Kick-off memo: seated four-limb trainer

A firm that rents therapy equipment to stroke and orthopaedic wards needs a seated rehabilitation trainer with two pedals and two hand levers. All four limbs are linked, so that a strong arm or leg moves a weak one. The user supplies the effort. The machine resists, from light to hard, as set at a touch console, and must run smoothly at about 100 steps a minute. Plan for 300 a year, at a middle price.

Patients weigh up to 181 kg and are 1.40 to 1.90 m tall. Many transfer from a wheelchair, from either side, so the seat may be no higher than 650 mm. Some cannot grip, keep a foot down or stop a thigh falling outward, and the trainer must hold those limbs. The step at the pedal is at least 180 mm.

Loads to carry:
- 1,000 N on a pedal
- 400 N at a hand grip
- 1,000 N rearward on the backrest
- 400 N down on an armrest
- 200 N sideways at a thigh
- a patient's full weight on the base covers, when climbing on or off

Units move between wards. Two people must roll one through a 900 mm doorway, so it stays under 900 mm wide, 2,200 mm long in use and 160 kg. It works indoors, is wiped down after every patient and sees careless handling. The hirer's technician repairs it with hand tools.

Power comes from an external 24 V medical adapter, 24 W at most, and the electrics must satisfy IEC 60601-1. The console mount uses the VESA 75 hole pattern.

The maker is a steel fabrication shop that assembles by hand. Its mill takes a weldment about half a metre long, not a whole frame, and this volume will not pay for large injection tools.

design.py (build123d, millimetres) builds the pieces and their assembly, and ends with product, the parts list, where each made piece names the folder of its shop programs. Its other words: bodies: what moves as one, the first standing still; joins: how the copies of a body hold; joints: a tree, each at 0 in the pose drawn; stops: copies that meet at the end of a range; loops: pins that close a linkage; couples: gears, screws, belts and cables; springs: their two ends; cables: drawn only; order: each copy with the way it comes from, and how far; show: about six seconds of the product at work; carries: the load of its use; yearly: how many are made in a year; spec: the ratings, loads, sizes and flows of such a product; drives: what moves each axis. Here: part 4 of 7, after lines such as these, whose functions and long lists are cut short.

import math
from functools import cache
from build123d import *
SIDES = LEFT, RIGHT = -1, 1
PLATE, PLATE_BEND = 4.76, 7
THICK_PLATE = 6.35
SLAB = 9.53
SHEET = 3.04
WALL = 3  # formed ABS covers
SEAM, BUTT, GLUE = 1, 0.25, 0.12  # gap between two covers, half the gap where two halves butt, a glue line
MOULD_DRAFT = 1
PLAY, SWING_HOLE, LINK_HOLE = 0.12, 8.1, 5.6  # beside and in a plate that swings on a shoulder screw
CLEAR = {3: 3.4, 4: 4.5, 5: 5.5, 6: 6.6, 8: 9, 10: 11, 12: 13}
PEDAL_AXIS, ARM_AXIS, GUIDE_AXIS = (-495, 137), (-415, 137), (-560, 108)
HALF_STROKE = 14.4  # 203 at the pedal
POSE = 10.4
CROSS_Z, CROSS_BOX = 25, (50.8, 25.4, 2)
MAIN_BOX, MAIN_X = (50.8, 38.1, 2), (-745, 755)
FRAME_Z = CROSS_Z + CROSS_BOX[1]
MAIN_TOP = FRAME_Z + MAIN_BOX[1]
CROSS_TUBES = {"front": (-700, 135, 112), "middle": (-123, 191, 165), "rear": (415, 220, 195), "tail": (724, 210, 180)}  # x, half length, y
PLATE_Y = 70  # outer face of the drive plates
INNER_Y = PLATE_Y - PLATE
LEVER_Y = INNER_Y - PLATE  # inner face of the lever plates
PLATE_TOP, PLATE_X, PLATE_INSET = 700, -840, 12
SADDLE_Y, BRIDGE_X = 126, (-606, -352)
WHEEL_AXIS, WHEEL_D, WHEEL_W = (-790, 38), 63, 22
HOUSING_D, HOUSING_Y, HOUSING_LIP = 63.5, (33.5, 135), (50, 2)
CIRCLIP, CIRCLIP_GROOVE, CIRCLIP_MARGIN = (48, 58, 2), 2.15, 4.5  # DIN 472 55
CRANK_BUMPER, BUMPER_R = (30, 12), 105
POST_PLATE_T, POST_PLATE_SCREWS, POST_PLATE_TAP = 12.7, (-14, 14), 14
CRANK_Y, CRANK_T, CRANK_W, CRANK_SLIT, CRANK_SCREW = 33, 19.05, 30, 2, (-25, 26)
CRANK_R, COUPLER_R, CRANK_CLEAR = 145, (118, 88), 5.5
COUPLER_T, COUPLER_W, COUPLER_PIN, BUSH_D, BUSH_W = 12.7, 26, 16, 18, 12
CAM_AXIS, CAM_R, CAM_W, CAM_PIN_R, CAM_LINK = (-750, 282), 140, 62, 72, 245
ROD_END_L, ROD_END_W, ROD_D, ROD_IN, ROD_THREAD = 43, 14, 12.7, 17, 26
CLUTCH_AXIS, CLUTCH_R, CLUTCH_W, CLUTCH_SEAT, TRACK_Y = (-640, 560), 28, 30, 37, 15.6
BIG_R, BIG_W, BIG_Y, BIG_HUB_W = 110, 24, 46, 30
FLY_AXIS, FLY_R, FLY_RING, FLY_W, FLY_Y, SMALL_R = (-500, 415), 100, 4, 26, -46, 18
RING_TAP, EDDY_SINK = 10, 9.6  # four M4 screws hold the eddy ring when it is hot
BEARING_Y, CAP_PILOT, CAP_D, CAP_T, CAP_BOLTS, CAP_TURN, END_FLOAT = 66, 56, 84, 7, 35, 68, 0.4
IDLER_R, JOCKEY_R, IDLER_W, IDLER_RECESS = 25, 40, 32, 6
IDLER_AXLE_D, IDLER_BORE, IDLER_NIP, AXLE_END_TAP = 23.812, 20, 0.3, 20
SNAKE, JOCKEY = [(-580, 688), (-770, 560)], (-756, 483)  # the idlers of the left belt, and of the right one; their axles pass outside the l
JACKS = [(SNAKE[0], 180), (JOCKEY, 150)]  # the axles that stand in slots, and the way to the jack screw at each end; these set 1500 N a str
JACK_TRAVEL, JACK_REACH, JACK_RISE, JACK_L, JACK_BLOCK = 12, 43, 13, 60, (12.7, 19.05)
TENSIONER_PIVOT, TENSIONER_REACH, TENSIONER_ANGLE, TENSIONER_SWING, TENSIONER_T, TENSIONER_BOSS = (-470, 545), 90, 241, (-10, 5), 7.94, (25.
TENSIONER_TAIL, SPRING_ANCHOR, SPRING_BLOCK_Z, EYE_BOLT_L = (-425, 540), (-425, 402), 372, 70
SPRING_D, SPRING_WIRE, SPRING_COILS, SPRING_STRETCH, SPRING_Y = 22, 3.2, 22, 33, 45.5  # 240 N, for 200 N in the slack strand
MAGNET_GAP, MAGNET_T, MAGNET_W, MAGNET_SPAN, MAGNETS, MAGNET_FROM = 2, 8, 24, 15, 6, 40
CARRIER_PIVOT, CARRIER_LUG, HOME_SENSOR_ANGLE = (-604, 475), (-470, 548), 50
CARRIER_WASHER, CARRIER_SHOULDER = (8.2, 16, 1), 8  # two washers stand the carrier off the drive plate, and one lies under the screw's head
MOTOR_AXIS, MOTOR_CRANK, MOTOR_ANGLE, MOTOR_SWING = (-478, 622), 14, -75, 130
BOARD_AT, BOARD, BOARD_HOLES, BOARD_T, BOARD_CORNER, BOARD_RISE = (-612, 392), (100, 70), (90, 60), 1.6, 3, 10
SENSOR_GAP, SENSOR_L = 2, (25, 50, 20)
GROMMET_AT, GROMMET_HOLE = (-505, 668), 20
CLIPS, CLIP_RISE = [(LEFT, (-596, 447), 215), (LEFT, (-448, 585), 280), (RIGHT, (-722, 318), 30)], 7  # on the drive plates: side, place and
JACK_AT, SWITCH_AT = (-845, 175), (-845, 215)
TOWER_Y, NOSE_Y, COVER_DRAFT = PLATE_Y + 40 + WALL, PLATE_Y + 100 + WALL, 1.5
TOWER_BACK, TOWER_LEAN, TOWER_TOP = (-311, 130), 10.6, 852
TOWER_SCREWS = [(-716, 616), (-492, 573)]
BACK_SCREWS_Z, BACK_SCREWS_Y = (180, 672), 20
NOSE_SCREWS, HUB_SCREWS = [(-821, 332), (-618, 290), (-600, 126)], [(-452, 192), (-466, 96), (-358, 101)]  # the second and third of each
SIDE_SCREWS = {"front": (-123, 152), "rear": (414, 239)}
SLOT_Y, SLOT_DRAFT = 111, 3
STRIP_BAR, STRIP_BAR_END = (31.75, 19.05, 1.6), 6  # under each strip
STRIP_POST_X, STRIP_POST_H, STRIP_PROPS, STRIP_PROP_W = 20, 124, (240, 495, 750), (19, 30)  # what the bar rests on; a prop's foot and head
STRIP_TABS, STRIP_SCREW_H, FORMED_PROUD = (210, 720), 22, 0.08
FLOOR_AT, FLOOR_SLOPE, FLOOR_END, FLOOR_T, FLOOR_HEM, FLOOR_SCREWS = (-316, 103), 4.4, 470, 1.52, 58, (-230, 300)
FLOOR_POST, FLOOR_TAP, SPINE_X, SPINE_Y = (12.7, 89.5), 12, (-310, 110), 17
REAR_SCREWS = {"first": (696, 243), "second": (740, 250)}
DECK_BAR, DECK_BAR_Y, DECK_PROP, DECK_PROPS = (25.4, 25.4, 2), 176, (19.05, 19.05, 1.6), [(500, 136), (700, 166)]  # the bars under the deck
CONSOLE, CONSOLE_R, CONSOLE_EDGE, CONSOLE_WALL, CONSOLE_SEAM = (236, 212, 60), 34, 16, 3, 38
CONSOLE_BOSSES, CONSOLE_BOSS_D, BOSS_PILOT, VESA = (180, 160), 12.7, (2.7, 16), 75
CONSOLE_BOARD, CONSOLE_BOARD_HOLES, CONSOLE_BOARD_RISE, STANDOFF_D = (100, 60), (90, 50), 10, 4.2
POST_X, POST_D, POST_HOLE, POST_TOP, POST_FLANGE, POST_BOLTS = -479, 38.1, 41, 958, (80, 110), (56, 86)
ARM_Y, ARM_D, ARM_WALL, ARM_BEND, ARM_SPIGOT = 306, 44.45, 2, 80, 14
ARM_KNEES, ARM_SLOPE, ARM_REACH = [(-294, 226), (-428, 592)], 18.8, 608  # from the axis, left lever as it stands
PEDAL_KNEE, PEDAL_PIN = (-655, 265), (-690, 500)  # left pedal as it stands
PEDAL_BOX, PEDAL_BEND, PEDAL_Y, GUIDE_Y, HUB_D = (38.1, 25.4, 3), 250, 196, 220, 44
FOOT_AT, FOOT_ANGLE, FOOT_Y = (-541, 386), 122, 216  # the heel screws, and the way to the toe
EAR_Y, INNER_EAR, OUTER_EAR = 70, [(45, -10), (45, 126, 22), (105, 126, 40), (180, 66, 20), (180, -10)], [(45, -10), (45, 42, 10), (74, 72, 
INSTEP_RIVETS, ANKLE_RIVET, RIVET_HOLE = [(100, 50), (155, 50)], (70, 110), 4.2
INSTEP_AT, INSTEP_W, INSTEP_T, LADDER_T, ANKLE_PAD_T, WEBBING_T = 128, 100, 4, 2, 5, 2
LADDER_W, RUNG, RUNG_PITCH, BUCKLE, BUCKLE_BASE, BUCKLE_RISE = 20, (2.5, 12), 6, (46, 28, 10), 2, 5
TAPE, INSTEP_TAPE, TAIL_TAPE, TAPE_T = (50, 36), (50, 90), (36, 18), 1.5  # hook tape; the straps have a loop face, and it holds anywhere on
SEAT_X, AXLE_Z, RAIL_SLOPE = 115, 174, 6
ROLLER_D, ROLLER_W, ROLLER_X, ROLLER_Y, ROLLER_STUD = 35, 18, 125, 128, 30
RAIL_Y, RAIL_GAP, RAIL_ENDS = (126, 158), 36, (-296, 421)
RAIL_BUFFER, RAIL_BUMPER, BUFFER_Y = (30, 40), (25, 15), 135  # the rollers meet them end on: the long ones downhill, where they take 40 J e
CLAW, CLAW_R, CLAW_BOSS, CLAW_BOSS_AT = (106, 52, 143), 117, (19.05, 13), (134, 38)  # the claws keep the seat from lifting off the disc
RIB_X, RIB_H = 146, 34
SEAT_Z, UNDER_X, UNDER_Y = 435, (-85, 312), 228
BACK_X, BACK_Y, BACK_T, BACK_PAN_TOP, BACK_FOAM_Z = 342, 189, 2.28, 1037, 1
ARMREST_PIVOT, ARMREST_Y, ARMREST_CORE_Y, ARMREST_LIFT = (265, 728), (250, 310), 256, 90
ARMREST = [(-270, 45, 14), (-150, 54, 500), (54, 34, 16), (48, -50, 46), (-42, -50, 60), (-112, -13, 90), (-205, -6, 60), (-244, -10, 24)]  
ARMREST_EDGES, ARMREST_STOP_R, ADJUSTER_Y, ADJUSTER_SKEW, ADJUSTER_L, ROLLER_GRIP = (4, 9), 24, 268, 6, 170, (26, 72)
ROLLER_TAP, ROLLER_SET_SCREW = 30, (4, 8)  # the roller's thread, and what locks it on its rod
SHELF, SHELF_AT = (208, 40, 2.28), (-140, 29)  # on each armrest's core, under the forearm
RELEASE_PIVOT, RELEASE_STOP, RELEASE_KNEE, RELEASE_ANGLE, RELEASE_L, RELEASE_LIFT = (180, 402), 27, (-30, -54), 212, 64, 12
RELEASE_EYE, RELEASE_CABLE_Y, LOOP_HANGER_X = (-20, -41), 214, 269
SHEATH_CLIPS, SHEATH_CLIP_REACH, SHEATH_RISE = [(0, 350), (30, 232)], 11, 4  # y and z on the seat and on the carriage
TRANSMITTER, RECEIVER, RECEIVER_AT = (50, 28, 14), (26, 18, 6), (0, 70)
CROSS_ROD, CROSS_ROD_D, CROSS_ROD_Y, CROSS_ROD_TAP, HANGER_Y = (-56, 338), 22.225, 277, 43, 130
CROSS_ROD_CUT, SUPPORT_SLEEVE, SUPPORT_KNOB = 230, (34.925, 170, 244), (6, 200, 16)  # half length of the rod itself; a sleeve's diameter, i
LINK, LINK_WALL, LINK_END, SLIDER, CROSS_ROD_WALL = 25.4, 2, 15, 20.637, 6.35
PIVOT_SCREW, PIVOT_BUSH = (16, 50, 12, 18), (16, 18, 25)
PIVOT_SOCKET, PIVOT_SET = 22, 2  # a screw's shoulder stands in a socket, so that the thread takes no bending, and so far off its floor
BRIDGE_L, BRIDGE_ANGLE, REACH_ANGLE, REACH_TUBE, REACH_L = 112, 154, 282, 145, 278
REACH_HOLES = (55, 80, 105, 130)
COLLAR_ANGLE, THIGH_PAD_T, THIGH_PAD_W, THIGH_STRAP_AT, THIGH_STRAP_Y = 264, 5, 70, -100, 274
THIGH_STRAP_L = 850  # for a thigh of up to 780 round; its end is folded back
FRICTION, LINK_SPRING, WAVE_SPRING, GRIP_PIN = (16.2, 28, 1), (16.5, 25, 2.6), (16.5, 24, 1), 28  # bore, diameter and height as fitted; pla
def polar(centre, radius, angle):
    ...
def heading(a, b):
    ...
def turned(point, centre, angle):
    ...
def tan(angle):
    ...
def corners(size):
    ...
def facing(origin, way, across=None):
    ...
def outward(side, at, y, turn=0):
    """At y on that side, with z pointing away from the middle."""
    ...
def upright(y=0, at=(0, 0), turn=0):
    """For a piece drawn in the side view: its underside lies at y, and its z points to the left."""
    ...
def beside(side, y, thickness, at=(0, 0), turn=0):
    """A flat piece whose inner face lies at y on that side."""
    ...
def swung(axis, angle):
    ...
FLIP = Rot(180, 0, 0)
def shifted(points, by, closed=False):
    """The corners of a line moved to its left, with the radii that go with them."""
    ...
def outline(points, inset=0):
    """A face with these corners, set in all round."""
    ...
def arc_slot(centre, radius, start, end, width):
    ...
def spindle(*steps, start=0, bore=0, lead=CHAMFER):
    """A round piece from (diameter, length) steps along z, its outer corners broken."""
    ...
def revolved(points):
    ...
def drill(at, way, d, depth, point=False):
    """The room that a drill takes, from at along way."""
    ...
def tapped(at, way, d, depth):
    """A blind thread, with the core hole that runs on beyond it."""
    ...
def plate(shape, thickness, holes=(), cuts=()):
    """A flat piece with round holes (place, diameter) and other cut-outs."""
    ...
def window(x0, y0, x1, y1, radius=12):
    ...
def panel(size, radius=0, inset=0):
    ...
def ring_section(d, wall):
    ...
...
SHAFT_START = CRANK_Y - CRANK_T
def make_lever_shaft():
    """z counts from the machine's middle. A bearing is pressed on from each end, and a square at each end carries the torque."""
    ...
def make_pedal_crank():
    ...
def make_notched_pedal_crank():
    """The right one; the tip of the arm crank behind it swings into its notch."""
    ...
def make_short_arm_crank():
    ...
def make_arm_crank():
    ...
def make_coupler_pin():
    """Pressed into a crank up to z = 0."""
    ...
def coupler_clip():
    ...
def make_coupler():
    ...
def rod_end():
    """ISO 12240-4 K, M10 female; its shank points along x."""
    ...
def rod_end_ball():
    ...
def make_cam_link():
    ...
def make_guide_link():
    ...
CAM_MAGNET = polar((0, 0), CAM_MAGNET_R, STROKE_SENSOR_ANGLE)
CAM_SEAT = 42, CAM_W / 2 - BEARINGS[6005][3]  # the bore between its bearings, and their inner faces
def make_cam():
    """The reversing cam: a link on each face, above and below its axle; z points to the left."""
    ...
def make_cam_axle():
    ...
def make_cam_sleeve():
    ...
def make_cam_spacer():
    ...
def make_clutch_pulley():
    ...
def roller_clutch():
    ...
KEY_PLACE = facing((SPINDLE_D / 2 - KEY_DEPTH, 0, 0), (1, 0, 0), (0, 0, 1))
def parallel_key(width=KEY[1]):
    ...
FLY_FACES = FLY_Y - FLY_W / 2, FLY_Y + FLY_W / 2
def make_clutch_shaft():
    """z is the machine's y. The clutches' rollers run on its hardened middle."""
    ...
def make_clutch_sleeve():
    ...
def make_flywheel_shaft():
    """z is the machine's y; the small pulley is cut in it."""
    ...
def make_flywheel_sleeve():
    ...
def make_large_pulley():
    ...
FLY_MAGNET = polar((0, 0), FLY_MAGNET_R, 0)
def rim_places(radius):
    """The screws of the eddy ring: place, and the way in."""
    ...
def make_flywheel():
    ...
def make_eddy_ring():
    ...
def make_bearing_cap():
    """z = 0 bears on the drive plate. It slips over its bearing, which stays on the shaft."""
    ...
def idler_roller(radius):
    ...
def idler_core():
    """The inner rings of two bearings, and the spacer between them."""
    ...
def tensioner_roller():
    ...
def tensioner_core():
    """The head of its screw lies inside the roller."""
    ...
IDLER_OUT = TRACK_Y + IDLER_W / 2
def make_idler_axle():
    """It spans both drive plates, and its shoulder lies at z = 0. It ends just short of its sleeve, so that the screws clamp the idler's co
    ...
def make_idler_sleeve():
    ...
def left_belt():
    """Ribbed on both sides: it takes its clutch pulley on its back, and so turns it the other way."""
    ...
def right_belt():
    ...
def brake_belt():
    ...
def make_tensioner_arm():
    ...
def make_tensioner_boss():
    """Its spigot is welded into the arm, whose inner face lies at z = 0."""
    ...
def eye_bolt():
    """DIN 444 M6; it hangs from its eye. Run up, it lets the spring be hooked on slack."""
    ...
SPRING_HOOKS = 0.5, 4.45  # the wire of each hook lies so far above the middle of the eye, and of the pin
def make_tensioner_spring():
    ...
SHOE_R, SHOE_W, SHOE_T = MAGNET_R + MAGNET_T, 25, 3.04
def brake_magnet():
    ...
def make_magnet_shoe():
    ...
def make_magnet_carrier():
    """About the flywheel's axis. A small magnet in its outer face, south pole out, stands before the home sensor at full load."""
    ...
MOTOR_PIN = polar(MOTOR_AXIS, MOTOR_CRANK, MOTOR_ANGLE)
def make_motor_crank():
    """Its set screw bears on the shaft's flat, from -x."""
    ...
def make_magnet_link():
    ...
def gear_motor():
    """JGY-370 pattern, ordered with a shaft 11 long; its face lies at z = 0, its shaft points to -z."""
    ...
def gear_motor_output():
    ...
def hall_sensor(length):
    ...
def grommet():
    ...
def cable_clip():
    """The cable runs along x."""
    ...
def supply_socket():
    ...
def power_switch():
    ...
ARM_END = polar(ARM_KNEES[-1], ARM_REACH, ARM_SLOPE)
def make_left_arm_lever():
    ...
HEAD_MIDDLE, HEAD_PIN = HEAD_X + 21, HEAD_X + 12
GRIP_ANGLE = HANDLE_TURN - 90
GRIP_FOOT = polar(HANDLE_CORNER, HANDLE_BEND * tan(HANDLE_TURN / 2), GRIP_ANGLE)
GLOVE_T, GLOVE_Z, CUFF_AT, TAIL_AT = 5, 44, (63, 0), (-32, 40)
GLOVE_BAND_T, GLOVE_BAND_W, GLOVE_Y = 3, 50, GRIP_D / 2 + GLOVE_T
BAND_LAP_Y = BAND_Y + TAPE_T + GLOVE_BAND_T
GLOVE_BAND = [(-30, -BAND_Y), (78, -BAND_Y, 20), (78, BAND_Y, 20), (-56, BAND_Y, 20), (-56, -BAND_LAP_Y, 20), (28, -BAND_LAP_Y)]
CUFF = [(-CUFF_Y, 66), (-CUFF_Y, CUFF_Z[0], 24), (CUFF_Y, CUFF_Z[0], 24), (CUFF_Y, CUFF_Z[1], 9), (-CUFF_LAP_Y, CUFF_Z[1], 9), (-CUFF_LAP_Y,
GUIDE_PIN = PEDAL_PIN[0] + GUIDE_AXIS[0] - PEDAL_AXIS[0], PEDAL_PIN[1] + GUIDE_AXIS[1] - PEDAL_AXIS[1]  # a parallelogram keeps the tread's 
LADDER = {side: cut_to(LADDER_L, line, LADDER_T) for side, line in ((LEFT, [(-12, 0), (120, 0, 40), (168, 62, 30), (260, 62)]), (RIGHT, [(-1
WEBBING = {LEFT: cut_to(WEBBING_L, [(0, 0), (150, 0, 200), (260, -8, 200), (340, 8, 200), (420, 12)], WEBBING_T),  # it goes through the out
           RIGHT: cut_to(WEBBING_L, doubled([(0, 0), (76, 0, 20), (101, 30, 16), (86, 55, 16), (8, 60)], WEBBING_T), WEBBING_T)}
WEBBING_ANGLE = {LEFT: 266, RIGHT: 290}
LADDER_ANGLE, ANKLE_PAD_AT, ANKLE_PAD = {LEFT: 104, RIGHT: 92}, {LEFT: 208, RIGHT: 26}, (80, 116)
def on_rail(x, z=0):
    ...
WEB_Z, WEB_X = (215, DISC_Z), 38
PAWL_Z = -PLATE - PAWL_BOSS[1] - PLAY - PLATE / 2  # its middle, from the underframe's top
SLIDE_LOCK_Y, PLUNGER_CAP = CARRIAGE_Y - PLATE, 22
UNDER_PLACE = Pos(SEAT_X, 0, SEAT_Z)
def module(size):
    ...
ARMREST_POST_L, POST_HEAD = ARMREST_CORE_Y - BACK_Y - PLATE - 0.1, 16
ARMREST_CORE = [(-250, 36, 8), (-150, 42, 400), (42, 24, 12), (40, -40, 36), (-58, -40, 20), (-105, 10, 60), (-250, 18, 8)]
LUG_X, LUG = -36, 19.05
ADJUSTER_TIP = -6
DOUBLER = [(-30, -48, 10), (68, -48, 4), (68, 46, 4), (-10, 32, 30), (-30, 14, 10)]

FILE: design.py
def make_armrest_post():
    """Its stop pin lies toward +x."""
    with BuildPart() as part:
        add(spindle((20, BACK_T + PLATE), (32, ARMREST_POST_L - POST_HEAD), (63, POST_HEAD), start=-BACK_T - PLATE))
        add(tapped((0, 0, ARMREST_POST_L), (0, 0, -1), 10, 19), mode=Mode.SUBTRACT)
        add(drill((ARMREST_STOP_R, 0, ARMREST_POST_L), (0, 0, -1), 12, POST_HEAD), mode=Mode.SUBTRACT)
    return part.part


def make_armrest_stop_pin():
    """Pressed in from behind, s6, up to its head."""
    return spindle((15, 3), (12.035, 35), start=-3)


def make_armrest_doubler():
    return plate(outline(DOUBLER), PLATE, [((0, 0), 20.3)])


def make_armrest_core():
    return plate(outline(ARMREST_CORE), THICK_PLATE, [((0, 0), 12.1)], [arc_slot((0, 0), ARMREST_STOP_R, -100, ARMREST_LIFT - 90.6, 12.5)])


def make_armrest_shelf():
    return plate(panel(SHELF), SHELF[2])


LUG_AXIS = ADJUSTER_Y + (ADJUSTER_TIP - LUG_X) * tan(ADJUSTER_SKEW) - ARMREST_CORE_Y - THICK_PLATE  # the adjuster leans out toward the front
LUG_H, POCKET_H = 19, 54


def lug_mouth(end):
    return end * LUG / 2, 0, LUG_AXIS - end * LUG / 2 * tan(ADJUSTER_SKEW)


def make_armrest_lug():
    with BuildPart() as part:
        Box(LUG, LUG, LUG_H, align=(Align.CENTER, Align.CENTER, Align.MIN))
        add(drill(lug_mouth(-2), (1, 0, -tan(ADJUSTER_SKEW)), 8, 3 * LUG), mode=Mode.SUBTRACT)
    return part.part


ROLLER_SET_Z = ROLLER_GRIP[1] - ROLLER_TAP / 2


def armrest_roller_blank():
    d, length = ROLLER_GRIP
    floor = length - ROLLER_TAP
    return revolved([(0, 0), (d / 2, 0, 3), (d / 2, length, 3), (4, length), (4, floor), (3.4, floor), (3.4, floor - 5), (0, floor - 7)])


def make_armrest_roller():
    """Its set screw bears on the rod from +x, at 0.5 N m, so that it turns the rod both ways."""
    with BuildPart() as part:
        add(armrest_roller_blank())
        add(drill((0, 0, ROLLER_SET_Z), (1, 0, 0), ROLLER_SET_SCREW[0], ROLLER_GRIP[0]), mode=Mode.SUBTRACT)
    return part.part


def armrest_pocket():
    """It takes the core, its shelf, the lug and the adjuster."""
    core = ARMREST_CORE_Y + THICK_PLATE - ARMREST_Y[0]
    with BuildPart() as part:
        extrude(outline(ARMREST_CORE), core)
        extrude(Pos(SHELF_AT[0], SHELF_AT[1] + SHELF[2] / 2) * panel(SHELF[::2]), core + SHELF[1])
        with BuildSketch():
            Circle(32.5)
            add(window(-150, -ARMREST_STOP_R - 5, 0, 5 - ARMREST_STOP_R, 3))
            add(window(-150, -45, -68, -ARMREST_STOP_R, 3))
            add(window(ADJUSTER_TIP + 28 - ADJUSTER_L - ROLLER_GRIP[1], -40, ADJUSTER_TIP + 32 - ADJUSTER_L, ROLLER_GRIP[0] / 2 + 2 - ARMREST_STOP_R, 3))
            add(window(LUG_X - 13, -ARMREST_STOP_R - 13, 0, 13 - ARMREST_STOP_R, 4))
        extrude(amount=POCKET_H)
    return part.part


def make_left_armrest():
    """z points outward from its inner face."""
    with BuildPart() as part:
        extrude(outline(ARMREST), ARMREST_Y[1] - ARMREST_Y[0])
        fillet(part.edges().group_by(Axis.Z)[-1], ARMREST_EDGES[1])
        fillet(part.edges().group_by(Axis.Z)[0], ARMREST_EDGES[0])
        add(armrest_pocket(), mode=Mode.SUBTRACT)
    return part.part


def make_right_armrest():
    return mirrored(make_left_armrest())


# ---------------------------------------------------------------- Thigh stabilisers
# Each link lies along x from its first pivot, with z outward from its inner face.
# The links run on bushes and follow the thigh. Each screw is drawn against its wave spring until the link just stays where it is put:
# 1.2 N m at the cross rod and 1.6 N m at the bridge link. The patch on its thread keeps the setting, in the sleeve or in the nut. Backed off, it leaves the link free.

BRIDGE_END = polar(CROSS_ROD, BRIDGE_L, BRIDGE_ANGLE)
REACH_END = polar(BRIDGE_END, REACH_L, REACH_ANGLE)
BRIDGE_Y = CROSS_ROD_Y + FRICTION[2]
REACH_Y = BRIDGE_Y + LINK + FRICTION[2]
SLIDER_Y = REACH_Y + LINK - LINK_WALL - SLIDER
BLOCK_T, BLOCK_R, BLOCK_WALL, BLOCK_NECK = 32, 29, 3.5, (28.4, 78)
BLOCK_Y = SLIDER_Y + SLIDER + BLOCK_WALL - BLOCK_T
SLIDER_X = REACH_HOLES[2] - 22, REACH_L - 34
BLOCK_SCREW = REACH_L - 54
THIGH_ROD_D, THIGH_ROD_Y, THIGH_GRIP = 16, (BLOCK_Y - 8, BLOCK_Y + BLOCK_T + 40), (26, 68)
COLLAR_T = 1.9
COLLAR = [(58, -15), (24, 0, 40), (-24, 0, 40), (-58, -15)]  # along the collar, and outward


def make_cross_rod():
    """The knobs of the support sleeves are screwed into it from +x."""
    d, place, _ = SUPPORT_KNOB
    with BuildPart() as part:
        extrude(ring_section(CROSS_ROD_D, CROSS_ROD_WALL), 2 * CROSS_ROD_CUT)
        for side in SIDES:
            add(drill((CROSS_ROD_D, 0, CROSS_ROD_CUT + side * place), (-1, 0, 0), d, CROSS_ROD_D), mode=Mode.SUBTRACT)
    return part.part


def make_support_sleeve():
    """It carries a thigh support, and slips over the cross rod up to its floor; z counts from the machine's middle."""
    d, start, step = SUPPORT_SLEEVE
    at, way = (0, 0, CROSS_ROD_Y), (0, 0, -1)
    with BuildPart() as part:
        add(spindle((d, step - start), (CROSS_ROD_D, CROSS_ROD_Y - step), start=start, bore=[(CROSS_ROD_D + 0.1, CROSS_ROD_CUT - start), (0, CROSS_ROD_Y - CROSS_ROD_CUT)]))
        add(tapped(at, way, PIVOT_SCREW[2], CROSS_ROD_TAP), mode=Mode.SUBTRACT)
        add(drill(at, way, PIVOT_SCREW[0], PIVOT_SOCKET, point=True), mode=Mode.SUBTRACT)
        for hole, depth in ((CLEAR[SUPPORT_KNOB[0]], d), (22, d - SUPPORT_KNOB[2])):  # the knob's head bears on a flat
            add(drill((d, 0, SUPPORT_KNOB[1]), (-1, 0, 0), hole, depth), mode=Mode.SUBTRACT)
    return part.part


def support_knob():
    """Its head bears on z = 0."""
    return spindle((SUPPORT_KNOB[0], 12), (20, 14), start=-12)


def make_bridge_link():
    with BuildPart() as part:
        with Locations((-LINK_END, 0, 0)):
            Box(BRIDGE_L + 2 * LINK_END, LINK, LINK, align=(Align.MIN, Align.CENTER, Align.MIN))
        Hole(PIVOT_BUSH[1] / 2)
        with Locations((BRIDGE_L, 0, LINK)):
            CounterBoreHole(CLEAR[PIVOT_SCREW[2]] / 2, PIVOT_SCREW[0] / 2, PIVOT_SOCKET)
    return part.part


def make_reach_tube():
    with BuildPart() as part:
        extrude(Plane.YZ.offset(-LINK_END) * Pos(0, LINK / 2) * Face(panel((LINK, LINK)).outer_wire(), [panel((LINK, LINK), 0, LINK_WALL).outer_wire()]), REACH_TUBE + LINK_END, dir=(1, 0, 0))
        Hole(PIVOT_BUSH[1] / 2)
        with Locations(*[(x, 0, LINK) for x in REACH_HOLES]):
            Hole(CLEAR[5] / 2, LINK_WALL + 1)
    return part.part


def square_plug():
    with BuildPart() as part:
        Box(LINK, LINK, 2, align=(Align.CENTER, Align.CENTER, Align.MIN))
        Box(LINK - 2 * LINK_WALL + 0.04, LINK - 2 * LINK_WALL + 0.04, 4.5, align=(Align.CENTER, Align.CENTER, Align.MAX))
    return part.part


def make_reach_slider():
    with BuildPart() as part:
        with Locations((SLIDER_X[0], 0, 0)):
            Box(SLIDER_X[1] - SLIDER_X[0], SLIDER, SLIDER, align=(Align.MIN, Align.CENTER, Align.MIN))
        with Locations((REACH_HOLES[2], 0, 0), (BLOCK_SCREW, 0, 0)):
            Hole(2.5)
    return part.part


def collar_block_shape(inset=0, longer=0):
    length, width = BLOCK_NECK[1] + longer, BLOCK_NECK[0] - 2 * inset
    with BuildSketch() as sketch:
        Circle(BLOCK_R - inset)
        add(window(-length, -width / 2, 0, width / 2, 3))
        fillet([v for v in vertices() if -BLOCK_R < v.X < -10], 20 + inset)
    return sketch.face()


def collar_block_room():
    """Cored out round the boss; the slider lies in the neck."""
    with BuildPart() as part:
        extrude(collar_block_shape(BLOCK_WALL, 10), BLOCK_T - BLOCK_WALL, taper=0.6)
        add(Solid.make_cone(11.6, 12.2, BLOCK_T), mode=Mode.SUBTRACT)
    return part.part


def make_collar_block():
    """About the third pivot; the slider lies toward -x."""
    with BuildPart() as part:
        extrude(collar_block_shape(), BLOCK_T, taper=MOULD_DRAFT)
        fillet(part.edges().group_by(Axis.Z)[-1], 2)
        add(collar_block_room(), mode=Mode.SUBTRACT)
        add(Solid.make_cone(THIGH_ROD_D / 2 + 0.1, THIGH_ROD_D / 2 + 0.4, BLOCK_T), mode=Mode.SUBTRACT)
        with Locations((BLOCK_SCREW - REACH_L, 0, BLOCK_T)):
            Hole(CLEAR[5] / 2, 10)
    return part.part


def collar_rod_blank():
    """Its shoulder lies against the block at z = 0."""
    return spindle((25, BLOCK_Y - THIGH_ROD_Y[0]), (THIGH_ROD_D, THIGH_ROD_Y[1] - BLOCK_Y), start=THIGH_ROD_Y[0] - BLOCK_Y)


def make_collar_rod():
    with BuildPart() as part:
        add(collar_rod_blank())
        add(drill((-20, 0, BLOCK_T + WAVE_SPRING[2] + GRIP_PIN), (1, 0, 0), 4, 40), mode=Mode.SUBTRACT)
    return part.part


def collar_grip_blank():
    (d, length), bore, deep = THIGH_GRIP, THIGH_ROD_D / 2 + 0.1, THIGH_ROD_Y[1] - BLOCK_Y - BLOCK_T
    return revolved([(bore, 0), (d / 2, 0), (d / 2, length, 3), (0, length), (0, deep), (bore, deep)])


def make_collar_grip():
    with BuildPart() as part:
        add(collar_grip_blank())
        add(drill((-20, 0, GRIP_PIN), (1, 0, 0), 4, 40), mode=Mode.SUBTRACT)
    return part.part


def make_thigh_collar():
    return strap(COLLAR, COLLAR_T, 60, 10)


def make_thigh_pad():
    line = shifted([(75, -22.5), *COLLAR[1:3], (-80, -24.7, 40), (-150, 4, 60), (-180, 4)], COLLAR_T)
    return strap(line, THIGH_PAD_T, THIGH_PAD_W, 16)


THIGH_STRAP = cut_to(THIGH_STRAP_L, doubled([(0, -50), (0, 0, 8), (-48, 0, 22), (-66, -180, 16), (-108, -180, 16), (-126, -70, 18), (-183, -67)], WEBBING_T, 2), WEBBING_T)


def make_thigh_strap():
    """Drawn in the side view; its first length is sewn along the pad's edge. It goes round collar and thigh, and its end closes anywhere on its own loop face."""
    return strap(THIGH_STRAP, WEBBING_T, 50)


# ---------------------------------------------------------------- Places of the moving groups


def direction(angle):
    return math.cos(math.radians(angle)), 0, math.sin(math.radians(angle))


def point(at, y=0):
    return at[0], y, at[1]


def arm_place(side):
    return swung(ARM_AXIS, ARM_SWING[side] - ARM_SWING[LEFT]) * Pos(point(ARM_AXIS))


def slide_place(side):
    """z along the handle's slide, x toward the knob."""
    return arm_place(side) * facing(point(ARM_END, side * ARM_Y), direction(ARM_SLOPE), direction(ARM_SLOPE - 90))


def handle_place(side):
    return arm_place(side) * upright(side * ARM_Y, polar(ARM_END, HEAD_MIDDLE, ARM_SLOPE), ARM_SLOPE)


def grip_place(side):
    return handle_place(side) * facing((*GRIP_FOOT, 0), (*polar((0, 0), 1, GRIP_ANGLE), 0), (*polar((0, 0), 1, GRIP_ANGLE - 90), 0))


def carried(side, at):
    """Where a point of the left foot bracket stands on that side."""
    pin = turned(PEDAL_PIN, PEDAL_AXIS, PEDAL_SWING[side] - POSE)
    return at[0] + pin[0] - PEDAL_PIN[0], at[1] + pin[1] - PEDAL_PIN[1]


def foot_place(side):
    return facing(point(carried(side, FOOT_AT), side * FOOT_Y), direction(FOOT_ANGLE - 90), direction(FOOT_ANGLE))


def ankle_place(side):
    angle = LADDER_ANGLE[side]
    return foot_place(side) * facing(point(ANKLE_RIVET, side * EAR_Y), direction(angle - side * 90), direction(angle))


def buckle_place(side):
    """On the ankle pad, with z toward the ladder."""
    return ankle_place(side) * facing((ANKLE_PAD_AT[side], LADDER[side][-1][1] - side * (BUCKLE_RISE + LADDER_T), 0), (0, side, 0), (1, 0, 0))


def webbing_place(side):
    seam = buckle_place(side) * Pos(0, 0, -ANKLE_PAD_T)
    return facing(seam.position, direction(WEBBING_ANGLE[side] - 90), direction(WEBBING_ANGLE[side])) * Pos(16, 0, 0)


def tail_place(side):
    return grip_place(side) * facing(point(TAIL_AT, -BAND_LAP_Y - WEBBING_T), (1, 0, 0), (0, 1, 0))


def cuff_place(side):
    return grip_place(side) * facing(point(CUFF_AT), (1, 0, 0), (0, 1, 0))


def tape_place(line, thickness, size=TAPE):
    """At the end of a strap."""
    before, end = (p[:2] for p in shifted(line, thickness)[-2:])
    way = heading(before, end)
    return Pos(polar(end, -size[0] / 2 - 2, way)) * Rot(0, 0, way) * Rot(-90, 0, 0)


def thigh_strap_place(side):
    return upright(side * THIGH_STRAP_Y, polar(polar(REACH_END, THIGH_STRAP_AT, COLLAR_ANGLE), THIGH_PAD_W / 2, COLLAR_ANGLE - 90), COLLAR_ANGLE + 90)


def taped_straps(side):
    return [(grip_place(side) * Pos(0, 0, GLOVE_Z), GLOVE_BAND, GLOVE_BAND_T), (webbing_place(side), WEBBING[side], WEBBING_T), (thigh_strap_place(side), THIGH_STRAP, WEBBING_T), (cuff_place(side), CUFF, GLOVE_BAND_T)]


def crank_place(side, axis):
    """The slits of the pedal cranks face forward, those of the arm cranks back."""
    if axis == PEDAL_AXIS:
        return beside(side, SHAFT_START, CRANK_T, axis, PEDAL_SWING[side])
    return beside(side, SHAFT_START, CRANK_T, axis, ARM_SWING[side]) * Pos(0, 0, CRANK_T) * Rot(0, 180, 0)


def hub_place(side, axis, swing):
    """Its pinch screw comes from below."""
    return outward(side, axis, 0, swing + 90 - side * 90)


def collar_place(side):
    return facing(point(REACH_END, side * THIGH_ROD_Y[0]), direction(COLLAR_ANGLE + side * 90), direction(COLLAR_ANGLE))


def adjuster_place(side):
    return facing(point(ADJUSTER_AT, side * ADJUSTER_Y), (1, -side * tan(ADJUSTER_SKEW), 0), (0, 0, -1)) * Pos(0, 0, -3.2 * tan(ADJUSTER_SKEW))


def roller_place(side):
    return adjuster_place(side) * Pos(0, 0, ROLLER_TAP - ADJUSTER_L - ROLLER_GRIP[1])


def prop_place(side, k):
    return under_strip(STRIP_PROPS[k], side) * upright(THICK_PLATE / 2)


def bar_place(axis, swing, way):
    """A bumper bar ahead of the cranks (way = -1) or behind them."""
    at = polar(crank_pin(axis, swing, BUMPER_R), way * (CRANK_W / 2 + CRANK_BUMPER[1]), swing)
    return facing(point(at), Vector(direction(swing)) * -way, (0, 1, 0))


LEVERS = [(side, axis, swing[side]) for axis, swing in ((PEDAL_AXIS, PEDAL_SWING), (ARM_AXIS, ARM_SWING)) for side in SIDES]
COUPLER_PINS = [(side, crank_pin(axis, swing, COUPLER_R[(side == LEFT) != (axis == PEDAL_AXIS)])) for side, axis, swing in LEVERS]
CAM_LINKS = {side: (crank_pin(PEDAL_AXIS, PEDAL_SWING[side]), cam_pin(side, CAM_TURN)) for side in SIDES}
CAM_LINK_Y = CRANK_Y + WASHER[10][2] + ROD_END_W / 2
LINKS = [*[(side, CAM_LINK_Y, *CAM_LINKS[side]) for side in SIDES], *[(side, GUIDE_Y, GUIDE_AXIS, carried(side, GUIDE_PIN)) for side in SIDES]]
ROD_ENDS = [outward(side, a, y, heading(a, b)) for side, y, *ends in LINKS for a, b in (ends, ends[::-1])]
IDLERS = [(LEFT, SNAKE[0]), (LEFT, SNAKE[1]), (RIGHT, JOCKEY)]
LAYER_Y = INNER_Y - 2 * CARRIER_WASHER[2] - PLAY - PLATE  # inner face of the magnet carrier and the motor crank
TENSIONER_Y = INNER_Y - PLAY - TENSIONER_T
IDLER_PLACES, TENSIONER_PLACE = [outward(side, at, IDLER_OUT - IDLER_W) for side, at in IDLERS], outward(RIGHT, TENSIONER_IDLER, TENSIONER_Y - IDLER_W)
AXLES = [CAM_AXIS, *SNAKE, JOCKEY]
JACK_PLACES = [outward(-side, at, -INNER_Y, way) for side in SIDES for at, way in JACKS]
SPINDLES = [(side, axis) for axis in (CLUTCH_AXIS, FLY_AXIS) for side in SIDES]
BUMPER_BARS = [bar_place(PEDAL_AXIS, HALF_STROKE, -1), bar_place(ARM_AXIS, STROKE[0] + POSE, 1)]
TIE_BARS = [GUARD_PLACE * Rot(0, 0, 90), *[facing(point(tower_back(z, TIE_INSET)), direction(TOWER_LEAN), (0, 1, 0)) for z in BACK_SCREWS_Z]]

FEET = [(x, side * y) for x, _, y in CROSS_TUBES.values() for side in SIDES]
RAILS = [RAIL_PLACE * Pos(sum(RAIL_ENDS), 0, 0) * Rot(0, 0, 180), RAIL_PLACE]
ROLLERS = [(side, on_rail(x)) for side in SIDES for x in (-ROLLER_X, ROLLER_X)]
CAM_PLACE, BOARD_PLACE = upright(0, CAM_AXIS, CAM_TURN), outward(RIGHT, BOARD_AT, PLATE_Y + BOARD_RISE, 180)
CONSOLE_BOARD_PLACE = CONSOLE_PLACE * Pos(0, 0, CONSOLE_BACK + CONSOLE_BOARD_RISE)
SLIDE_LOCK_PLACE, PAWL_PLACE = outward(LEFT, on_rail(0), SLIDE_LOCK_Y), UNDER_PLACE * Pos(0, 0, PAWL_Z)
SHEATH_PLACES = [facing((SEAT_X + x, y, z), (1, 0, 0), (0, 0, -1)) for x, (y, z) in zip((RIB_X + PLATE, WEB_X + SHEET / 2), SHEATH_CLIPS)]
TRANSMITTER_PLACE = UNDER_PLACE * facing((-RIB_X - PLATE, 0, -PLATE - RIB_H / 2), (-1, 0, 0), (0, 1, 0))
RELEASE_Y = UNDER_Y - 2 * PLATE - PLAY
RELEASE_PLACE = upright(-RELEASE_Y - PLATE / 2, RELEASE_PIVOT)
ADJUSTER_PLACE = facing((SEAT_X + RIB_X + PLATE, -RELEASE_CABLE_Y, RELEASE_PIVOT[1] + RELEASE_EYE[1]), (1, 0, 0), (0, 0, 1))
CLAWS = [UNDER_PLACE * Rot(0, 0, turn) * Pos(0, 0, -PLATE - CLAW_BOSS[1]) for turn in (180, 0)]
CLAW_BOSSES = [place * Pos(CLAW_BOSS_AT[0], side * CLAW_BOSS_AT[1]) for place in CLAWS for side in SIDES]
PIVOTS = [(side, at, y) for side in SIDES for at, y in ((CROSS_ROD, BRIDGE_Y), (BRIDGE_END, REACH_Y))]
ADJUSTER_AT = ARMREST_PIVOT[0] + ADJUSTER_TIP, ARMREST_PIVOT[1] - ARMREST_STOP_R
COVER_SEATS = [(name, side) for name in (*SIDE_SCREWS, *REAR_SCREWS) for side in SIDES]

if __name__ == "__main__":
    assembly = Compound(children=[
        Pos(0, 0, FRAME_Z + MAIN_BOX[1] / 2) * make_main_tube(),  # Main tube-1
        Pos(CROSS_TUBES["front"][0], 0, CROSS_Z + CROSS_BOX[1] / 2) * Rot(0, 0, 90) * make_front_cross_tube(),  # Front cross tube-1
        Pos(CROSS_TUBES["middle"][0], 0, CROSS_Z + CROSS_BOX[1] / 2) * Rot(0, 0, 90) * make_middle_cross_tube(),  # Middle cross tube-1
        Pos(CROSS_TUBES["rear"][0], 0, CROSS_Z + CROSS_BOX[1] / 2) * Rot(0, 0, 90) * make_rear_cross_tube(),  # Rear cross tube-1
        Pos(CROSS_TUBES["tail"][0], 0, CROSS_Z + CROSS_BOX[1] / 2) * Rot(0, 0, 90) * make_tail_cross_tube(),  # Tail cross tube-1
        *[Pos(x, 0, MAIN_TOP + CROSS_BOX[1] / 2) * Rot(0, 0, side * 90) * make_plate_bridge() for side in SIDES for x in BRIDGE_X],  # Plate bridge
        *[beside(side, LEVER_Y, PLATE) * make_lever_plate() for side in SIDES],  # Lever plate
        *[beside(side, LEVER_Y, PLATE) * make_wheel_plate() for side in SIDES],  # Wheel plate
        *[beside(side, INNER_Y, PLATE) * make_drive_plate() for side in SIDES],  # Drive plate
        *[outward(LEFT, at, -LEVER_Y) * nut(8, 6.8) for at in LAP_SCREWS],  # Lap nut
        *[outward(RIGHT, at, PLATE_Y - 12) * dowel(8, 16) for at in LAP_PINS],  # Lap pin
        *[outward(RIGHT, at, PLATE_Y) * washer(8) for at in LAP_SCREWS],  # Lap washer
        *[outward(RIGHT, at, PLATE_Y + WASHER[8][2]) * cap_screw(8, 20) for at in LAP_SCREWS],  # Lap screw
        *[outward(RIGHT, at, PLATE_Y) * cap_screw(6, 16) for at in TOP_SCREWS],  # Top screw
        *[beside(side, SADDLE_Y - PLATE, PLATE) * make_saddle() for side in SIDES],  # Saddle
        *[outward(side, axis, HOUSING_Y[0]) * make_lever_housing() for side, axis, _ in LEVERS],  # Lever housing
        *[outward(side, GUIDE_AXIS, 0) * make_guide_stub() for side in SIDES],  # Guide stub
        *[place * make_bumper_bar() for place in BUMPER_BARS],  # Bumper bar
        *[place * make_tie_bar() for place in TIE_BARS[:2]],  # Tie bar
        TIE_BARS[2] * make_upper_tie_bar(),  # Upper tie bar-1
        Pos(POST_X, 0, PLATE_TOP - POST_PLATE_T) * make_post_plate(),  # Post plate-1
        *[Pos(CROSS_TUBES["middle"][0], side * POST_Y, FRAME_Z) * make_front_rail_post() for side in SIDES],  # Front rail post
        *[Pos(CROSS_TUBES["rear"][0], side * POST_Y, FRAME_Z) * make_rear_rail_post() for side in SIDES],  # Rear rail post
        *[place * make_rail() for place in RAILS],  # Rail
        *[RAIL_PLACE * facing((RAIL_STOPS[0] - SLAB / 2, side * BUFFER_Y, 0), (side, 0, 0), (0, side, 0)) * Pos(0, 0, -SLAB / 2) * make_rail_end() for side in SIDES],  # Rail end
        *[RAIL_PLACE * Pos(strip_tab_seat(STRIP_TABS[0]).X, 0, RAIL_TOP) * Rot(0, 0, 90 - side * 90) * make_front_strip_tab() for side in SIDES],  # Front strip tab
        *[RAIL_PLACE * Pos(strip_tab_seat(STRIP_TABS[1]).X, 0, RAIL_TOP) * Rot(0, 0, 90 - side * 90) * make_rear_strip_tab() for side in SIDES],  # Rear strip tab
        *[under_strip(STRIP_POST_X, side) * Pos(0, 0, -STRIP_POST_H) * make_strip_post() for side in SIDES],  # Strip post
        *[prop_place(side, 0) * make_front_strip_prop() for side in SIDES],  # Front strip prop
        *[prop_place(side, 1) * make_middle_strip_prop() for side in SIDES],  # Middle strip prop
        *[prop_place(side, 2) * make_rear_strip_prop() for side in SIDES],  # Rear strip prop
        *[cover_tab_place("front", side) * make_front_side_tab() for side in SIDES],  # Front side tab
        *[cover_tab_place("rear", side) * make_rear_side_tab() for side in SIDES],  # Rear side tab
        *[cover_tab_place("first", side) * make_first_tail_tab() for side in SIDES],  # First tail tab
        *[cover_tab_place("second", side) * make_second_tail_tab() for side in SIDES],  # Second tail tab
        *[beside(side, SPINE_Y, SHEET) * make_floor_spine() for side in SIDES],  # Floor spine
        *[outward(side, (x, FRAME_Z + MAIN_BOX[1] / 2), MAIN_BOX[0] / 2) * make_floor_post() for side in SIDES for x in FLOOR_SCREWS],  # Floor post
        *[outward(side, at, INNER_Y) * make_nose_post() for side in SIDES for at in NOSE_SCREWS[:2]],  # Nose post
        *[outward(side, at, INNER_Y) * make_tower_post() for side in SIDES for at in TOWER_SCREWS],  # Tower post
        *[outward(side, at, BRIDGE_HALF) * make_saddle_post() for side in SIDES for at in (NOSE_SCREWS[2], *HUB_SCREWS)],  # Saddle post
        *[RAIL_PLACE * Pos(DECK_WEDGE[0], side * DECK_PROPS[0][1], RAIL_TOP) * make_deck_wedge() for side in SIDES],  # Deck wedge
        *[Pos(DECK_PROPS[1][0], side * DECK_PROPS[1][1], FRAME_Z) * make_deck_post() for side in SIDES],  # Deck post
        *[Pos(x, y, CROSS_Z) * rivet_nut() for x, y in FEET],  # Rivet nut
        *[Pos(x, y, 0) * leveller() for x, y in FEET],  # Leveller
        *[outward(side, WHEEL_AXIS, INNER_Y) * washer(12) for side in SIDES],  # Wheel washer
        *[outward(side, WHEEL_AXIS, INNER_Y + 2.75) * transport_wheel() for side in SIDES],  # Transport wheel
        *[outward(side, WHEEL_AXIS, INNER_Y + 25) * shoulder_screw(12, 25, 10, 16) for side in SIDES],  # Wheel axle
        *[outward(-side, WHEEL_AXIS, -LEVER_Y) * thin_nut(10) for side in SIDES],  # Wheel lock nut
        *[place * Pos(side * BUMPER_Y, 0, 0) * bumper(CRANK_BUMPER) for place in BUMPER_BARS for side in SIDES],  # Crank bumper

        *[outward(side, axis, y) * outer_ring(6006) for side, axis, _ in LEVERS for y in LEVER_BEARINGS_Y],  # Lever bearing outer ring
        *[outward(side, axis, y) * inner_ring(6006) for side, axis, _ in LEVERS for y in LEVER_BEARINGS_Y],  # Lever bearing inner ring
        *[outward(side, axis, 0, swing) * make_lever_shaft() for side, axis, swing in LEVERS],  # Lever shaft
        *[outward(side, axis, CIRCLIP_Y + CIRCLIP_GROOVE - CIRCLIP[2], 90) * housing_circlip() for side, axis, _ in LEVERS],  # Housing circlip
        crank_place(LEFT, PEDAL_AXIS) * make_pedal_crank(),  # Pedal crank-1
        crank_place(RIGHT, PEDAL_AXIS) * make_notched_pedal_crank(),  # Notched pedal crank-1
        crank_place(LEFT, ARM_AXIS) * make_short_arm_crank(),  # Short arm crank-1
        crank_place(RIGHT, ARM_AXIS) * make_arm_crank(),  # Arm crank-1
        *[crank_place(side, axis) * facing((*CRANK_SCREW, CRANK_T / 2), (0, 1, 0)) * cap_screw(10, 45) for side, axis, _ in LEVERS],  # Crank pinch screw
        *[outward(-side, at, -SHAFT_START) * make_coupler_pin() for side, at in COUPLER_PINS],  # Coupler pin
        *[upright(COUPLER_T / 2, at) * make_coupler() for _, at in COUPLER_PINS[:2]],  # Coupler
        *[upright(BUSH_W / 2, at) * ring(COUPLER_PIN, BUSH_D, BUSH_W) for _, at in COUPLER_PINS],  # Coupler bush
        *[outward(-side, at, COUPLER_T / 2 + 0.22, -90) * coupler_clip() for side, at in COUPLER_PINS],  # Coupler clip
        *[place * rod_end() for place in ROD_ENDS],  # Rod end
        *[place * rod_end_ball() for place in ROD_ENDS],  # Rod end ball
        *[place * facing((ROD_END_L, 0, 0), (1, 0, 0), (0, 1, 0)) * thin_nut(10) for place in ROD_ENDS],  # Rod lock nut
        *[place * facing((0, 0, 0), (1, 0, 0)) * make_cam_link() for place in ROD_ENDS[0:4:2]],  # Cam link
        *[place * facing((0, 0, 0), (1, 0, 0)) * make_guide_link() for place in ROD_ENDS[4:8:2]],  # Guide link
        *[outward(side, CAM_LINKS[side][end], y) * washer(10) for side in SIDES for end, y in ((0, CRANK_Y), (1, CAM_W / 2), (1, CRANK_Y))],  # Link washer
        *[outward(side, at, CAM_LINK_Y + ROD_END_W / 2) * cap_screw(10, 35) for side in SIDES for at in CAM_LINKS[side]],  # Link screw

        CAM_PLACE * make_cam(),  # Cam-1
        CAM_PLACE * Pos(*CAM_MAGNET, CAM_W / 2 - 3) * ring(0, 6, 3),  # Cam magnet-1
        *[outward(side, CAM_AXIS, CAM_SEAT[1]) * outer_ring(6005) for side in SIDES],  # Cam bearing outer ring
        *[outward(side, CAM_AXIS, CAM_SEAT[1]) * inner_ring(6005) for side in SIDES],  # Cam bearing inner ring
        upright(CAM_SEAT[1], CAM_AXIS) * make_cam_spacer(),  # Cam spacer-1
        *[outward(side, CAM_AXIS, CAM_W / 2) * make_cam_sleeve() for side in SIDES],  # Cam sleeve
        upright(0, CAM_AXIS) * make_cam_axle(),  # Cam axle-1
        *[outward(side, at, PLATE_Y) * ring(10.5, 30, 2.5) for side in SIDES for at in AXLES],  # Axle washer
        *[outward(side, at, PLATE_Y + 2.5) * cap_screw(10, 20) for side in SIDES for at in AXLES],  # Axle screw
        outward(RIGHT, CLUTCH_AXIS, 0) * make_clutch_shaft(),  # Clutch shaft-1
        *[outward(side, CLUTCH_AXIS, TRACK_Y) * make_clutch_pulley() for side in SIDES],  # Clutch pulley
        *[outward(RIGHT, CLUTCH_AXIS, side * TRACK_Y) * roller_clutch() for side in SIDES],  # Roller clutch
        outward(RIGHT, CLUTCH_AXIS, -0.5) * ring(30.2, 42, 1),  # Clutch washer-1
        outward(RIGHT, CLUTCH_AXIS, -BEARING_Y) * make_clutch_sleeve(),  # Clutch sleeve-1
        outward(RIGHT, CLUTCH_AXIS, BIG_Y) * make_large_pulley(),  # Large pulley-1
        outward(RIGHT, FLY_AXIS, 0) * make_flywheel_shaft(),  # Flywheel shaft-1
        outward(RIGHT, FLY_AXIS, FLY_Y) * make_flywheel(),  # Flywheel-1
        outward(RIGHT, FLY_AXIS, FLY_Y) * make_eddy_ring(),  # Eddy ring-1
        *[outward(RIGHT, FLY_AXIS, FLY_Y) * facing(at, -Vector(way)) * countersunk_screw(4, 12) for at, way in rim_places(FLY_R - EDDY_SINK / 2 + 1.12 * 4)],  # Eddy ring screw
        outward(RIGHT, FLY_AXIS, FLY_FACES[0]) * Pos(FLY_MAGNET) * ring(0, 6, 3),  # Flywheel magnet-1
        outward(RIGHT, FLY_AXIS, -BEARING_Y) * make_flywheel_sleeve(),  # Flywheel sleeve-1
        *[outward(RIGHT, axis, y) * KEY_PLACE * parallel_key() for axis, y in ((CLUTCH_AXIS, BIG_Y), (FLY_AXIS, FLY_Y))],  # Key
        *[outward(side, axis, PLATE_Y, CAP_TURN) * make_bearing_cap() for side, axis in sorted(SPINDLES)],  # Bearing cap
        *[outward(side, axis, BEARING_Y) * outer_ring(6005) for side, axis in SPINDLES],  # Spindle bearing outer ring
        *[outward(side, axis, BEARING_Y) * inner_ring(6005) for side, axis in SPINDLES],  # Spindle bearing inner ring
        *[outward(side, at, PLATE_Y + CAP_T) * cap_screw(5, 12) for side in SIDES for at in CAP_SCREWS],  # Bearing cap screw
        *[place * idler_roller(IDLER_R) for place in IDLER_PLACES[:2]],  # Idler roller
        *[place * idler_core() for place in IDLER_PLACES[:2]],  # Idler core
        IDLER_PLACES[2] * idler_roller(JOCKEY_R),  # Jockey roller-1
        IDLER_PLACES[2] * idler_core(),  # Jockey core-1
        *[place * make_idler_axle() for place in IDLER_PLACES],  # Idler axle
        *[place * Pos(0, 0, IDLER_W) * make_idler_sleeve() for place in IDLER_PLACES],  # Idler sleeve
        TENSIONER_PLACE * tensioner_roller(),  # Tensioner roller-1
        TENSIONER_PLACE * tensioner_core(),  # Tensioner core-1
        TENSIONER_PLACE * Pos(0, 0, IDLER_RECESS) * FLIP * washer(10),  # Tensioner washer-1
        TENSIONER_PLACE * Pos(0, 0, IDLER_RECESS - WASHER[10][2]) * FLIP * button_screw(10, 35),  # Tensioner idler screw-1
        *[place * Pos(JACK_REACH, 0, 0) * make_jack_block() for place in JACK_PLACES],  # Jack block
        *[place * facing((IDLER_AXLE_D / 2 + JACK_L, 0, JACK_RISE), (1, 0, 0)) * set_screw(8, JACK_L) for place in JACK_PLACES],  # Jack screw
        *[place * facing((JACK_REACH + JACK_BLOCK[0] / 2, 0, JACK_RISE), (1, 0, 0), (0, 1, 0)) * thin_nut(8) for place in JACK_PLACES],  # Jack lock nut
        upright(-TRACK_Y) * left_belt(),  # Left belt-1
        upright(TRACK_Y) * right_belt(),  # Right belt-1
        upright(BIG_Y) * brake_belt(),  # Brake belt-1
        beside(RIGHT, TENSIONER_Y, TENSIONER_T, TENSIONER_PIVOT) * make_tensioner_arm(),  # Tensioner arm-1
        outward(RIGHT, TENSIONER_PIVOT, TENSIONER_Y) * make_tensioner_boss(),  # Tensioner boss-1
        outward(LEFT, TENSIONER_PIVOT, 25 - INNER_Y) * shoulder_screw(12, 25, 10, 16),  # Tensioner axle-1
        outward(RIGHT, TENSIONER_PIVOT, PLATE_Y) * thin_nut(10),  # Tensioner lock nut-1
        *[outward(RIGHT, CARRIER_PIVOT, rise - INNER_Y) * ring(*CARRIER_WASHER) for rise in (0, CARRIER_WASHER[2], CARRIER_SHOULDER - CARRIER_WASHER[2])],  # Carrier washer
        outward(RIGHT, CARRIER_PIVOT, CARRIER_SHOULDER - INNER_Y) * pan_shoulder_screw(6, 9, CARRIER_SHOULDER),  # Pivot screw-1
        outward(LEFT, CARRIER_PIVOT, PLATE_Y) * thin_nut(6),  # Pivot lock nut-1
        outward(RIGHT, TENSIONER_TAIL, SPRING_Y) * spring_pin(8, 30),  # Spring pin-1
        outward(LEFT, (SPRING_ANCHOR[0], SPRING_BLOCK_Z), -INNER_Y, 90) * make_spring_block(),  # Spring block-1
        Pos(point(SPRING_ANCHOR, SPRING_Y)) * Rot(0, 0, 90) * eye_bolt(),  # Spring eye bolt-1
        *[facing((SPRING_ANCHOR[0], SPRING_Y, SPRING_BLOCK_Z + way * JACK_BLOCK[0] / 2), (0, 0, way)) * thin_nut(6) for way in (1, -1)],  # Spring lock nut
        Pos(SPRING_ANCHOR[0], SPRING_Y, SPRING_ANCHOR[1] + SPRING_HOOKS[0]) * make_tensioner_spring(),  # Tensioner spring-1
        beside(LEFT, LAYER_Y, PLATE, FLY_AXIS) * make_magnet_carrier(),  # Magnet carrier-1
        upright(SHOE_W - LAYER_Y, FLY_AXIS) * make_magnet_shoe(),  # Magnet shoe-1
        *[upright(FLY_Y + MAGNET_W / 2, FLY_AXIS, MAGNET_FROM + k * (MAGNET_SPAN + 1)) * brake_magnet() for k in range(0, MAGNETS, 2)],  # Brake magnet
        *[upright(FLY_Y + MAGNET_W / 2, FLY_AXIS, MAGNET_FROM + k * (MAGNET_SPAN + 1)) * brake_magnet() for k in range(1, MAGNETS, 2)],  # South brake magnet
        outward(LEFT, HOME_SENSOR, LAYER_Y + PLATE - 3) * ring(0, 6, 3),  # Home magnet-1
        upright(-PLATE_Y, MOTOR_AXIS) * gear_motor(),  # Gear motor-1
        upright(-PLATE_Y, MOTOR_AXIS, MOTOR_ANGLE) * gear_motor_output(),  # Gear motor output-1
        *[outward(RIGHT, at, -INNER_Y) * countersunk_screw(3, 10) for at in MOTOR_SCREWS],  # Motor screw
        beside(LEFT, LAYER_Y, PLATE, MOTOR_AXIS, MOTOR_ANGLE) * make_motor_crank(),  # Motor crank-1
        upright(-LAYER_Y - PLATE / 2, MOTOR_AXIS, MOTOR_ANGLE) * facing((-8.5, 0, 0), (-1, 0, 0)) * set_screw(3, 6),  # Motor crank set screw-1
        beside(LEFT, LAYER_Y - PLAY - PLATE, PLATE, MOTOR_PIN, heading(MOTOR_PIN, CARRIER_LUG)) * make_magnet_link(),  # Magnet link-1
        *[outward(RIGHT, at, 5 - LAYER_Y) * pan_shoulder_screw(4, 6) for at in (MOTOR_PIN, CARRIER_LUG)],  # Magnet link screw

        outward(LEFT, SPEED_SENSOR, SENSOR_GAP - FLY_FACES[0]) * hall_sensor(SENSOR_L[0]),  # Speed sensor-1
        outward(LEFT, STROKE_SENSOR, SENSOR_GAP + CAM_W / 2) * hall_sensor(SENSOR_L[1]),  # Stroke sensor-1
        outward(LEFT, HOME_SENSOR, INNER_Y) * hall_sensor(SENSOR_L[2]),  # Home sensor-1
        *[outward(LEFT, at, PLATE_Y) * thin_nut(8) for at in SENSORS],  # Sensor lock nut
        *[outward(RIGHT, at, PLATE_Y) * hex_spacer(3, BOARD_RISE) for at in BOARD_SCREWS],  # Board spacer
        BOARD_PLACE * make_lower_board(),  # Lower board-1
        *[place * Pos(*at, BOARD_T) * button_screw(3, 6) for place, holes in ((BOARD_PLACE, BOARD_HOLES), (CONSOLE_BOARD_PLACE, CONSOLE_BOARD_HOLES)) for at in corners(holes)],  # Board screw
        *[place * grommet() for place in (*[outward(side, GROMMET_AT, INNER_Y) for side in SIDES], Pos(POST_X, 0, PLATE_TOP), Pos(POST_X, 0, POST_TOP))],  # Grommet
        *[outward(side, at, PLATE_Y, way) * cable_clip() for side, at, way in CLIPS],  # Cable clip
        outward(RIGHT, JACK_AT, NOSE_Y) * supply_socket(),  # Supply socket-1
        outward(LEFT, JACK_AT, WALL - NOSE_Y) * thin_nut(8),  # Socket nut-1
        outward(RIGHT, SWITCH_AT, NOSE_Y) * power_switch(),  # Power switch-1

        upright() * make_left_tower_shell(),  # Left tower shell-1
        upright() * make_right_tower_shell(),  # Right tower shell-1
        upright() * make_left_trim(),  # Left trim-1
        upright() * make_right_trim(),  # Right trim-1
        upright() * make_left_nose_shell(),  # Left nose shell-1
        upright() * make_right_nose_shell(),  # Right nose shell-1
        *[beside(side, NOSE_Y - WALL, WALL) * make_hub_shell() for side in SIDES],  # Hub shell
        GUARD_PLACE * make_nose_guard(),  # Nose guard-1
        *[GUARD_PLACE * Pos(0, side * BACK_SCREWS_Y, WALL) * button_screw(5, 10) for side in SIDES],  # Guard screw
        Pos() * make_left_side_shell(),  # Left side shell-1
        Pos() * make_right_side_shell(),  # Right side shell-1
        STRIP_PLACE * make_left_strip(),  # Left strip-1
        STRIP_PLACE * make_right_strip(),  # Right strip-1
        *[strip_seat(0, side) * Pos(0, 0, STRIP_BAR[1] / 2) * make_strip_bar() for side in SIDES],  # Strip bar
        Pos() * make_rear_shell(),  # Rear shell-1
        *[facing(point(deck_seat(x)), DECK.z_dir, (0, 1, 0)) * Pos(0, 0, DECK_BAR[1] / 2) * make_deck_bar() for x, _ in DECK_PROPS],  # Deck bar
        DECK.location * make_lid(),  # Lid-1

        Pos(point(FLOOR_AT)) * Rot(0, -FLOOR_SLOPE, 0) * make_slot_floor(),  # Slot floor-1
        *[facing(point(tower_back(z, TIE_INSET), side * BACK_SCREWS_Y), direction(TOWER_LEAN), (0, 1, 0)) * hex_spacer(5, 10) for side in SIDES for z in BACK_SCREWS_Z],  # Tie spacer
        *[outward(side, at, y) * button_screw(5, 10) for side in SIDES for y, places in ((TOWER_Y, TOWER_SCREWS), (NOSE_Y, NOSE_SCREWS + HUB_SCREWS)) for at in places],  # Front cover screw
        *[facing(point(tower_back(z, (BACK_SCREWS_Y - 4.75) * tan(COVER_DRAFT)), side * BACK_SCREWS_Y), direction(TOWER_LEAN)) * button_screw(5, 10) for side in SIDES for z in BACK_SCREWS_Z],  # Tower back screw
        *[facing(*cover_seat(name, side)) * button_screw(5, 10) for name, side in COVER_SEATS],  # Base cover screw
        *[STRIP_PLACE * facing((x, side * (STRIP_SCREW_Y - FORMED_PROUD), STRIP_SCREW_H), (0, -side, tan(SLOT_DRAFT))) * button_screw(5, 10) for side in SIDES for x in STRIP_TABS],  # Strip screw
        *[outward(side, (x, FRAME_Z + MAIN_BOX[1] / 2), FLOOR_Y) * button_screw(5, 10) for side in SIDES for x in FLOOR_SCREWS],  # Floor screw

        Pos(POST_X, 0, PLATE_TOP) * make_post_flange(),  # Post flange-1
        Pos(POST_X, 0, PLATE_TOP + PLATE) * make_post(),  # Post-1
        Pos(POST_X, 0, TOWER_TOP + SEAM / 2) * make_post_collar(),  # Post collar-1
        *[Pos(POST_X + x, y, PLATE_TOP + PLATE) * cap_screw(8, 16) for x, y in corners(POST_BOLTS)],  # Post screw
        CONSOLE_PLACE * make_console_bracket(),  # Console bracket-1
        *[CONSOLE_PLACE * Pos(*at, CONSOLE_BACK) * ring(3, STANDOFF_D, CONSOLE_BOARD_RISE) for at in corners(CONSOLE_BOARD_HOLES)],  # Board standoff
        CONSOLE_BOARD_PLACE * make_console_board(),  # Console board-1
        CONSOLE_HALVES["back"] * make_console_back(),  # Console back-1
        CONSOLE_PLACE * Pos(*RECEIVER_AT, CONSOLE_BACK) * module(RECEIVER),  # Pulse receiver-1
        CONSOLE_HALVES["front"] * make_console_front(),  # Console front-1
        CONSOLE_PLACE * Pos(0, 0, -CONSOLE_WALL) * display(),  # Display-1
        *[CONSOLE_PLACE * Pos(*at, CONSOLE_BACK) * make_console_boss() for at in corners(CONSOLE_BOSSES)],  # Console boss
        *[CONSOLE_PLACE * Pos(*at, -CONSOLE[2]) * FLIP * button_screw(4, 8) for at in corners((VESA, VESA))],  # Console mount screw
        *[CONSOLE_PLACE * Pos(*at, -CONSOLE[2]) * FLIP * tapping_screw(3.5, 13) for at in corners(CONSOLE_BOSSES)],  # Console case screw

        arm_place(LEFT) * make_left_arm_lever(),  # Left arm lever-1
